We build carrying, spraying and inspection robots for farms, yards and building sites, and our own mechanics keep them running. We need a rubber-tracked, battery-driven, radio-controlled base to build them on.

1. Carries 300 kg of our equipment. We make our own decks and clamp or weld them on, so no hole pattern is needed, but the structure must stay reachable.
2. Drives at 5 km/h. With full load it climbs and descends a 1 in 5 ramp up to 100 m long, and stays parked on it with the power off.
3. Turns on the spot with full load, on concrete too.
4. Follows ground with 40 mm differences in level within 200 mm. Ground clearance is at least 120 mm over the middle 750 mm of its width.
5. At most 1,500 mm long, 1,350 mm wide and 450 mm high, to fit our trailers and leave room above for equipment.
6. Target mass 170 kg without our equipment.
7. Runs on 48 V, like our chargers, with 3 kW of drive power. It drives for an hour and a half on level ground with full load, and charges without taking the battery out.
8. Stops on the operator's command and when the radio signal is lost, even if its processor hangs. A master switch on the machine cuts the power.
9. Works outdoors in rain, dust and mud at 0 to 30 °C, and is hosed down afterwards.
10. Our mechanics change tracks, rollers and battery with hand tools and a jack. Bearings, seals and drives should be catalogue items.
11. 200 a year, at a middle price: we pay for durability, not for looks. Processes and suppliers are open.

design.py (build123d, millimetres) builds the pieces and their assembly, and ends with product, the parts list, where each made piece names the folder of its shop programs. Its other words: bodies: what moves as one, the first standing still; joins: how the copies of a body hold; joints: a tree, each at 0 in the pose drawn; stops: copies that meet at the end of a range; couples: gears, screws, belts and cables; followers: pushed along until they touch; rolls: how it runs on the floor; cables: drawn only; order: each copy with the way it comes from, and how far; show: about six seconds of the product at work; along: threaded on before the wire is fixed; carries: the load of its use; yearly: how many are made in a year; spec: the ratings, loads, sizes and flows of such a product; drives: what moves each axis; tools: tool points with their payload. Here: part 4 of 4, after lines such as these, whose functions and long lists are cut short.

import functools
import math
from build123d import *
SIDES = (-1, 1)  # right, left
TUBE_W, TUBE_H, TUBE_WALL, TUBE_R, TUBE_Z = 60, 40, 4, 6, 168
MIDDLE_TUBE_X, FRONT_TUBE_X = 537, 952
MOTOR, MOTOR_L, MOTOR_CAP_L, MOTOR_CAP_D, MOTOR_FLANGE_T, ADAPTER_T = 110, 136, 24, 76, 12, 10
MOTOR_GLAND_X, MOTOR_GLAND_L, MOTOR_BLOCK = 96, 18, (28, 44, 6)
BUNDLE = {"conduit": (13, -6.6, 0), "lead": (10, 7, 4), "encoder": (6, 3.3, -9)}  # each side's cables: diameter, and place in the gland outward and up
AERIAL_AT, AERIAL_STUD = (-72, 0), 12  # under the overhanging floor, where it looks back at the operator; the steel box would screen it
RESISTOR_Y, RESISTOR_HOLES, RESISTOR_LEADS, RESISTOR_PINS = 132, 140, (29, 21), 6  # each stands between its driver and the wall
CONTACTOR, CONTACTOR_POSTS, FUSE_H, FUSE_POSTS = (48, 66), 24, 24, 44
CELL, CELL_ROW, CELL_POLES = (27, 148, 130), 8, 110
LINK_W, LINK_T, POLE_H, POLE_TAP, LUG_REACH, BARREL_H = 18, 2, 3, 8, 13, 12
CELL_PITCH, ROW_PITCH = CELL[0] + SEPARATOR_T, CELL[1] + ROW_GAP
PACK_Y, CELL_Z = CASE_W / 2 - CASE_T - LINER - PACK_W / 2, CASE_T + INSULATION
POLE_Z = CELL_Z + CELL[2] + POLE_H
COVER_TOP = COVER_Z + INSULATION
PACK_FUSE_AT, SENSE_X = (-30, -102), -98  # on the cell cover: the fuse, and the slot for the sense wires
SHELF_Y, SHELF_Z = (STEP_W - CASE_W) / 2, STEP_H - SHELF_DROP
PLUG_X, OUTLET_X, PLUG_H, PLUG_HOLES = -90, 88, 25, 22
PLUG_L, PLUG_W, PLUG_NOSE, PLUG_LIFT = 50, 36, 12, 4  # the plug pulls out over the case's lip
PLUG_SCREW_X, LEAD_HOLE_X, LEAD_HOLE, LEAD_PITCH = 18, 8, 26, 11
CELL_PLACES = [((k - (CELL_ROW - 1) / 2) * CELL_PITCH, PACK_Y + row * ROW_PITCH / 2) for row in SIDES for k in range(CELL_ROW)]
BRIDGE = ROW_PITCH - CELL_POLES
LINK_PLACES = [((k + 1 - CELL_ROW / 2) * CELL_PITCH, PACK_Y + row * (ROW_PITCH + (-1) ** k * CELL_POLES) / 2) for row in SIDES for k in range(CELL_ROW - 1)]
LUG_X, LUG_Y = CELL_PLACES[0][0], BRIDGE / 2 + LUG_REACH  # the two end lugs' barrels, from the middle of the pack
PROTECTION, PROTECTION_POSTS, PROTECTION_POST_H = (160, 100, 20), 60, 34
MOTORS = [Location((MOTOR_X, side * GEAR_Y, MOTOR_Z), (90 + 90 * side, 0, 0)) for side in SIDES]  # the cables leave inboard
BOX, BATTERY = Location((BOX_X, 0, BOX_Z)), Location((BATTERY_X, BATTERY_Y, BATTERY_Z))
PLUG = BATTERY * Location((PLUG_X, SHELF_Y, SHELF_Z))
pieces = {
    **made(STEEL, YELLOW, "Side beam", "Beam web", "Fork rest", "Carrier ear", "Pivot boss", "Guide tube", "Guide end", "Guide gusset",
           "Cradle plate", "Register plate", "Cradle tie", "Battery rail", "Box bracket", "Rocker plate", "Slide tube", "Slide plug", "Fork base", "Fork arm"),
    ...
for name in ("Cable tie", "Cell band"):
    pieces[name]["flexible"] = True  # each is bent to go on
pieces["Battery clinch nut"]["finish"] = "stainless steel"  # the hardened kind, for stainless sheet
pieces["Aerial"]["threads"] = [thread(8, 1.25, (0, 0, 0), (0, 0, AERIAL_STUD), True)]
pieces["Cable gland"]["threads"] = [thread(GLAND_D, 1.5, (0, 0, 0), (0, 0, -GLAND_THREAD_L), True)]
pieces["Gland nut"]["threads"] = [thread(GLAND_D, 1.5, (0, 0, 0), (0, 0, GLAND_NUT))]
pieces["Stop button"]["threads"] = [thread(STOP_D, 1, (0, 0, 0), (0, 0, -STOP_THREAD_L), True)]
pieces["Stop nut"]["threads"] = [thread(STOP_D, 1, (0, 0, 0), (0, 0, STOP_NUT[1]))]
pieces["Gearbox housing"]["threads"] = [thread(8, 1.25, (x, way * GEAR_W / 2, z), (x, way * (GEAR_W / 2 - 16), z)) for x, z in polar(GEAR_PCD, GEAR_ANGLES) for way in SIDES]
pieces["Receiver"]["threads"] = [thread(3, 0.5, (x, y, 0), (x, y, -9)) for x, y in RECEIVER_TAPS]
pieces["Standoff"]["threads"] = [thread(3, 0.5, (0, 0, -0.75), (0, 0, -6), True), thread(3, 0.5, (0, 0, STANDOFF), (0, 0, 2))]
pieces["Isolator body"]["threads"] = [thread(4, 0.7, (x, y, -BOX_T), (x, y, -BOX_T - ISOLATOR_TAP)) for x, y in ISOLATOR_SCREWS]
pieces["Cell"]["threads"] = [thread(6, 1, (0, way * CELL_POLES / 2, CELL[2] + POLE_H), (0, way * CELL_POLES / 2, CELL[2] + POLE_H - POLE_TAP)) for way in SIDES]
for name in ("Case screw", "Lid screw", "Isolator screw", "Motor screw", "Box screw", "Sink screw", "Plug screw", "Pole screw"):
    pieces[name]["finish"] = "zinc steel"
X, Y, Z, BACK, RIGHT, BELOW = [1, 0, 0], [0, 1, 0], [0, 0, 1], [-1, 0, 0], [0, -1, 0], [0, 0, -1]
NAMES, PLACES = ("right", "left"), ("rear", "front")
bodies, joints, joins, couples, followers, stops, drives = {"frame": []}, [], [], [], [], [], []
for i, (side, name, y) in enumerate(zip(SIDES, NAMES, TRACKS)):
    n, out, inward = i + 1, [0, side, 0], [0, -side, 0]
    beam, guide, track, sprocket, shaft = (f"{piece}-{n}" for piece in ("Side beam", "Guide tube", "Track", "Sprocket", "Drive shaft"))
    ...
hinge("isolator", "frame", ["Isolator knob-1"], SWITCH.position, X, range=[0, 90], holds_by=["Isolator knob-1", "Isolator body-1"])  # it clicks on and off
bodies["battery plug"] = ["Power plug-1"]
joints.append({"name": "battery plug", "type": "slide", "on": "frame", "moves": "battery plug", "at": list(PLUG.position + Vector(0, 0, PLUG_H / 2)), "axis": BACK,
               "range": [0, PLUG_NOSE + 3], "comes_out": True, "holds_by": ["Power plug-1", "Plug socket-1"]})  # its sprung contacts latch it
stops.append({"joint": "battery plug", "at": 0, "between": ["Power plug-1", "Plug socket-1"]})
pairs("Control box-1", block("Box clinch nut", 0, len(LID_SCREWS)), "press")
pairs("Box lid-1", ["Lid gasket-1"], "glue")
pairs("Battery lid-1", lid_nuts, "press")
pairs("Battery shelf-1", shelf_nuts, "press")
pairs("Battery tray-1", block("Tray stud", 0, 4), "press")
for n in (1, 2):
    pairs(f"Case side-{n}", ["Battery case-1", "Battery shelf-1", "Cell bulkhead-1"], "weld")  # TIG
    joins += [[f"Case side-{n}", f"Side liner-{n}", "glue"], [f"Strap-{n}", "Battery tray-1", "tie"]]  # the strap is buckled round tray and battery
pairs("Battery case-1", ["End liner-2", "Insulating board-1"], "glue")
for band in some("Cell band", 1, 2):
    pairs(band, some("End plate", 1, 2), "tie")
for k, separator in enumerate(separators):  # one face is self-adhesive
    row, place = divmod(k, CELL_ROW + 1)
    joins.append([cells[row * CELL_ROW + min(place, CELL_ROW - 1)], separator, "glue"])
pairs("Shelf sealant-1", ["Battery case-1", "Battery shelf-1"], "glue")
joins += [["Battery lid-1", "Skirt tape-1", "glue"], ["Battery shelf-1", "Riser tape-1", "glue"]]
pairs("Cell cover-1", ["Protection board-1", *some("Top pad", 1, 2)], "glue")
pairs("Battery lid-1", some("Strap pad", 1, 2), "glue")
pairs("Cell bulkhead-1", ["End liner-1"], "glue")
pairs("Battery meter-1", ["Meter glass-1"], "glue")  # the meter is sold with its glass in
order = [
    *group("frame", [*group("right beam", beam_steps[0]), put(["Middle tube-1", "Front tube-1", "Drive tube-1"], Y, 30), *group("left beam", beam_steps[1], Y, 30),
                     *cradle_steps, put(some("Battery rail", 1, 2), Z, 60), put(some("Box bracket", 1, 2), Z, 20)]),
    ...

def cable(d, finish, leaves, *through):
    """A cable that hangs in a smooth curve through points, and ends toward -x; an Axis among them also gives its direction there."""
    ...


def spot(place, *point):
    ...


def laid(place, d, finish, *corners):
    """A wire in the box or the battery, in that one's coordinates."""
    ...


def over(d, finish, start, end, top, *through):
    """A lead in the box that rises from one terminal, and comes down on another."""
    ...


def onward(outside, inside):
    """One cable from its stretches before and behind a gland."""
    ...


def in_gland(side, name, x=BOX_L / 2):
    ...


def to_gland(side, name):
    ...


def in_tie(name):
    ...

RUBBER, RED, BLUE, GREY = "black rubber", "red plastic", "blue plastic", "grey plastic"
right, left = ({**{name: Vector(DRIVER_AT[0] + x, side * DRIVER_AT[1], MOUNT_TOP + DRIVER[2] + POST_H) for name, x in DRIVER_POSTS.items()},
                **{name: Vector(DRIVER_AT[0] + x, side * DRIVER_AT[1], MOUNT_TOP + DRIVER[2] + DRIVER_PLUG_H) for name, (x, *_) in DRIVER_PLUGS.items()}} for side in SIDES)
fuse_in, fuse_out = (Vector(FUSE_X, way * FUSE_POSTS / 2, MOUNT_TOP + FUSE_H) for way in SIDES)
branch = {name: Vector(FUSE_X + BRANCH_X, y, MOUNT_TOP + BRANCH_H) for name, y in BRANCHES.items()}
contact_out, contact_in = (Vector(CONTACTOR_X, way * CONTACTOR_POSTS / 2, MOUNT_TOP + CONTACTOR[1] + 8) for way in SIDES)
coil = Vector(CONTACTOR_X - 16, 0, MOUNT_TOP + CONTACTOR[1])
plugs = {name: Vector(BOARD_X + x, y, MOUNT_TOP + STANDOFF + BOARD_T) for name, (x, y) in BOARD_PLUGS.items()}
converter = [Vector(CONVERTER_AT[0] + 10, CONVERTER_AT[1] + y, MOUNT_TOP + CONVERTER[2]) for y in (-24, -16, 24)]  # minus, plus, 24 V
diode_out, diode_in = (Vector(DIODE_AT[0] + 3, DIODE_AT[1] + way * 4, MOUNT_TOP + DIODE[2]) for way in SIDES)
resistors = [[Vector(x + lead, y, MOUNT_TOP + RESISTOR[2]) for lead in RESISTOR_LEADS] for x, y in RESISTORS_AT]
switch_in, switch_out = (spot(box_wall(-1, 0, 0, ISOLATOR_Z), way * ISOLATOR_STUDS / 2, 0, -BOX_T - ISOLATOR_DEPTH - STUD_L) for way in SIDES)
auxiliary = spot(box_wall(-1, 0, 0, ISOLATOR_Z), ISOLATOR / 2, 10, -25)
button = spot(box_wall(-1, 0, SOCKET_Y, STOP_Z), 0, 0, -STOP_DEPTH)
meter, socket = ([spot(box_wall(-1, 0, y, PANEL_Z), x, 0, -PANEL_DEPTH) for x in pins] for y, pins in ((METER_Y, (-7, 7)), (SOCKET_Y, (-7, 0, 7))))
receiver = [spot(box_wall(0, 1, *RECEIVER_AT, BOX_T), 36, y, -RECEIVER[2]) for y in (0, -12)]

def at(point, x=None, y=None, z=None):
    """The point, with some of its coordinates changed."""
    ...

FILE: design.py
cables = [
    laid(BOX, 10, RED, switch_out, at(fuse_in, z=switch_out.Z), fuse_in), laid(BOX, 10, RED, fuse_out, at(fuse_out, z=contact_in.Z), contact_in),
    laid(BOX, 8, RED, contact_out, at(right["plus"], z=contact_out.Z), right["plus"]), over(8, RED, contact_out, left["plus"], 114), over(8, RUBBER, right["minus"], left["minus"], 102),
    over(2.5, RED, branch["converter"], converter[1], 62, (10, -50), (-44, -60), (-50, -104)),
    laid(BOX, 2.5, RUBBER, at(right["minus"], z=46), (24, -112, 46), at(converter[0], z=46), converter[0]), over(4, GREY, converter[2], plugs["supply"], 46),
    laid(BOX, 2.5, RED, branch["meter"], at(branch["meter"], z=56), (14, -52, 56), (-42, -64, 56), at(meter[0], x=-56), meter[0]),
    laid(BOX, 2.5, RUBBER, at(right["minus"], z=50), (22, -108, 50), (-40, -108, 50), at(meter[1], x=-62), meter[1]),
    over(3.5, RED, diode_out, branch["charger"], 50),
    laid(BOX, 3.5, RED, socket[2], at(socket[2], x=-56), (-30, 60, 62), (4, 60, 62), at(diode_in, z=62), diode_in),
    laid(BOX, 3.5, RUBBER, socket[0], at(socket[0], x=-56), (-40, 108, 50), (22, 108, 50), at(left["minus"], z=50)),
    laid(BOX, 2, BLUE, socket[1], at(socket[1], x=-68), (-62, 60, 54), at(plugs["charger"], z=48), plugs["charger"]),
    over(4, GREY, plugs["contactor"], coil, 92),
    laid(BOX, 4, GREY, auxiliary, at(auxiliary, y=-58), (auxiliary.X, -58, 46), at(plugs["stop"], y=-38.5, z=33), plugs["stop"]),
    laid(BOX, 4, GREY, button, at(button, x=-60), (-60, 58, 36), at(plugs["button"], z=36), plugs["button"]),
    laid(BOX, 5, GREY, receiver[0], at(receiver[0], y=100), at(plugs["receiver"], z=receiver[0].Z), plugs["receiver"]),
    laid(BOX, 2, RUBBER, receiver[1], at(receiver[1], y=112), (-52, 104, 30), (-52, 56, 30), (-52, 48, AERIAL_STUD - 0.5), (*AERIAL_AT, AERIAL_STUD - 0.5)),
    *[over(3.5, RED, driver["resistor"] + Vector(0, side * way * RESISTOR_PINS / 2), end, 70)
      for side, driver, ends in zip(SIDES, (right, left), resistors) for way, end in zip(SIDES, ends)]]
LOOMS = {-1: ([(261, -233, 264), in_tie("conduit"), (249, -66, 232)], [(295, -272, 280), (277, -222, 256), in_tie("encoder"), (270, -99, 213), (236, -58, 216)]),
         1: ([(257, 215, 262), (253, 140, 240), (240, 59, 231)], [(296, 272, 280), (270, 215, 261), (258, 140, 230), (232, 66, 224)])}
for side, name, motor, driver in zip(SIDES, NAMES, MOTORS, (right, left)):
    split_at, encoder = in_gland(side, "conduit", 88), in_gland(side, "encoder")
    cables += [cable(BUNDLE["conduit"][0], RUBBER, [0, -side, 0], spot(motor, MOTOR_GLAND_X, MOTOR / 2 + MOTOR_GLAND_L, 0), *LOOMS[side][0], *to_gland(side, "conduit"),
                     spot(BOX, *split_at)),
               onward(cable(6, RUBBER, [0, -side, 0], spot(motor, MOTOR_L + 10, MOTOR_CAP_D / 2 + 10, 0), *LOOMS[side][1], *to_gland(side, "encoder")),
                      laid(BOX, 6, RUBBER, encoder, at(encoder, x=driver["encoder"].X), at(encoder, x=driver["encoder"].X, z=80), at(driver["encoder"], z=80), driver["encoder"])),
               laid(BOX, 4, GREY, at(split_at, z=41), at(split_at, x=0, z=41), at(plugs[f"{name} brake"], z=41), plugs[f"{name} brake"]),
               over(4, GREY, plugs[f"{name} driver"], driver["command"], 74)]
    for x, across_y, up, pin, top in ((71, 0, 3.6, -8, 80), (64, 3.6, 0, 0, 87), (57, -3.6, 0, 8, 94)):  # the three phases
        start, end = split_at + Vector(0, side * across_y, up), driver["motor"] + Vector(0, side * pin, 0)
        cables.append(laid(BOX, 5, BLUE, start, at(start, x=x), at(start, x=x, z=top), at(end, z=top), end))
plus, minus = in_gland(1, "lead"), in_gland(-1, "lead")
PLUS_RUN = [(590, -210, 310), (621, -241, 229), (616, -279, 201), (578, -300, 195), (506, -280, 195), (430, -262, 172), (345, -240, 184), (292, -204, 206),
            in_tie("plus"), (276, -80, 204), (272, 2, 225), (234, 41, 245)]
MINUS_RUN = [(590, -198, 312), (612, -226, 233), (607, -265, 205), (576, -284, 195), (505, -267, 195), (430, -250, 172), (345, -226, 176), (282, -202, 198),
             in_tie("minus"), (241, -78, 224)]
for way, run, inside in ((-1, PLUS_RUN, [plus, at(plus, x=10), at(switch_in, x=-36), switch_in]), (1, MINUS_RUN, [minus, at(minus, x=54), at(right["minus"], z=minus.Z)])):
    y, apart = SHELF_Y + way * LEAD_PITCH / 2, way * LEAD_PITCH / 2
    outside = cable(10, RUBBER, BACK, spot(PLUG, -PLUG_L / 2, apart, (PLUG_LIFT + PLUG_H) / 2), *run, *to_gland(-way, "lead"))
    cables.append(onward(outside, laid(BOX, 10, RUBBER, *inside)))
    cables[-1]["through"][0][0] = "battery plug"
    cables.append(cable(10, RED if way < 0 else RUBBER, BACK, spot(BATTERY, OUTLET_X - PLUG_L / 2 - 3, y, SHELF_Z + PLUG_H / 2), spot(BATTERY, 0, y + way, SHELF_Z + 8),
                        spot(PLUG, PLUG_L / 2, apart, PLUG_H / 2)))

lug_z, lead_z, post_z = POLE_Z + BARREL_H, COVER_TOP + 8, COVER_TOP + PROTECTION_POST_H - 4
pack_in, pack_out = (Vector(PACK_FUSE_AT[0] + way * FUSE_POSTS / 2, PACK_Y + PACK_FUSE_AT[1], COVER_TOP + FUSE_H - 2) for way in SIDES)
board_in, board_out = (Vector(way * PROTECTION_POSTS / 2, PACK_Y + LUG_Y, post_z) for way in SIDES)
cables += [laid(BATTERY, 10, RED, (LUG_X, PACK_Y - LUG_Y, lug_z), (LUG_X, PACK_Y - LUG_Y, 182), at(pack_in, x=LUG_X, z=176), pack_in),
           laid(BATTERY, 10, RUBBER, (LUG_X, board_in.Y, lug_z), (LUG_X, board_in.Y, 184), board_in)]
for way, finish, start in ((-1, RED, pack_out), (1, RUBBER, board_out)):  # over the bulkhead, under the shelf, and up into the outlet
    x = OUTLET_X + LEAD_HOLE_X + way * LEAD_PITCH / 2
    cables.append(laid(BATTERY, 10, finish, start, at(start, x=x), (x, -105, 160), (x, SHELF_Y, 116), (x, SHELF_Y, SHELF_Z + 12)))

# The sense wires run under the cell cover, along the middle of the pack, and up to the protection board; the last lead is the thermistor's.
sense_z, LANE = POLE_Z + LINK_T + 0.5, 1.1
taps = [[(x, y, sense_z), (x, PACK_Y + math.copysign(CELL_ROW - k % (CELL_ROW - 1), y - PACK_Y) * LANE, sense_z)] for k, (x, y) in enumerate(LINK_PLACES)]
taps += [[(LUG_X + 6, PACK_Y - BRIDGE / 2, sense_z), (LUG_X + 6, PACK_Y - (CELL_ROW + 1) * LANE, sense_z)], [(CELL_PLACES[-1][0], PACK_Y, sense_z)],
         [(CELL_PITCH / 2, PACK_Y + LANE, CELL_Z + CELL[2]), (CELL_PITCH / 2, PACK_Y + LANE, sense_z)]]
for tap in taps:
    y = tap[-1][1]
    cables.append(laid(BATTERY, 1, RED, *tap, (SENSE_X, y, sense_z), (SENSE_X, y, lead_z), (-PROTECTION[0] / 2, y, lead_z)))


def bogies(*angles):
    return {f"{name} {place} bogie": angle for name in NAMES for place, angle in zip(PLACES, angles)}


product = {
    "name": "Rubber-track robot chassis",
    "yearly": 200,
    "pieces": pieces, "bodies": bodies, "joins": joins, "joints": joints, "stops": stops, "couples": couples, "followers": followers, "drives": drives, "cables": cables, "order": order,
    "tools": [{"on": "Middle tube-1", "at": [MIDDLE_TUBE_X, 0, TUBE_Z + TUBE_H / 2], "payload_kg": 300}],
    "carries": [{"on": ["Middle tube-1", "Front tube-1"], "newtons": 2940}],  # the buyer's deck stands on these two
    "rolls": {"along": X, "wheels": [["right roller 1", "Road roller-1"]], "driven_by": "right roller 1"},
    "show": [{"move": {"right sprocket": 600, "left sprocket": 600}, "seconds": 2},
             {"move": {"right sprocket": 760, "left sprocket": 760, **bogies(-4, 4)}, "seconds": 0.6},
             {"move": {"right sprocket": 920, "left sprocket": 920, **bogies(4, -4)}, "seconds": 0.6},
             {"move": {"right sprocket": 1020, "left sprocket": 1020, **bogies(0, 0)}, "seconds": 0.6},
             {"move": {"right sprocket": 0, "left sprocket": 0}, "seconds": 2.6}],
    "spec": {"grams": 170000,
             "volts": 48, "watts": 3000, "loads": [{"joint": f"{name} sprocket", "newton_metres": 150} for name in NAMES]},
}
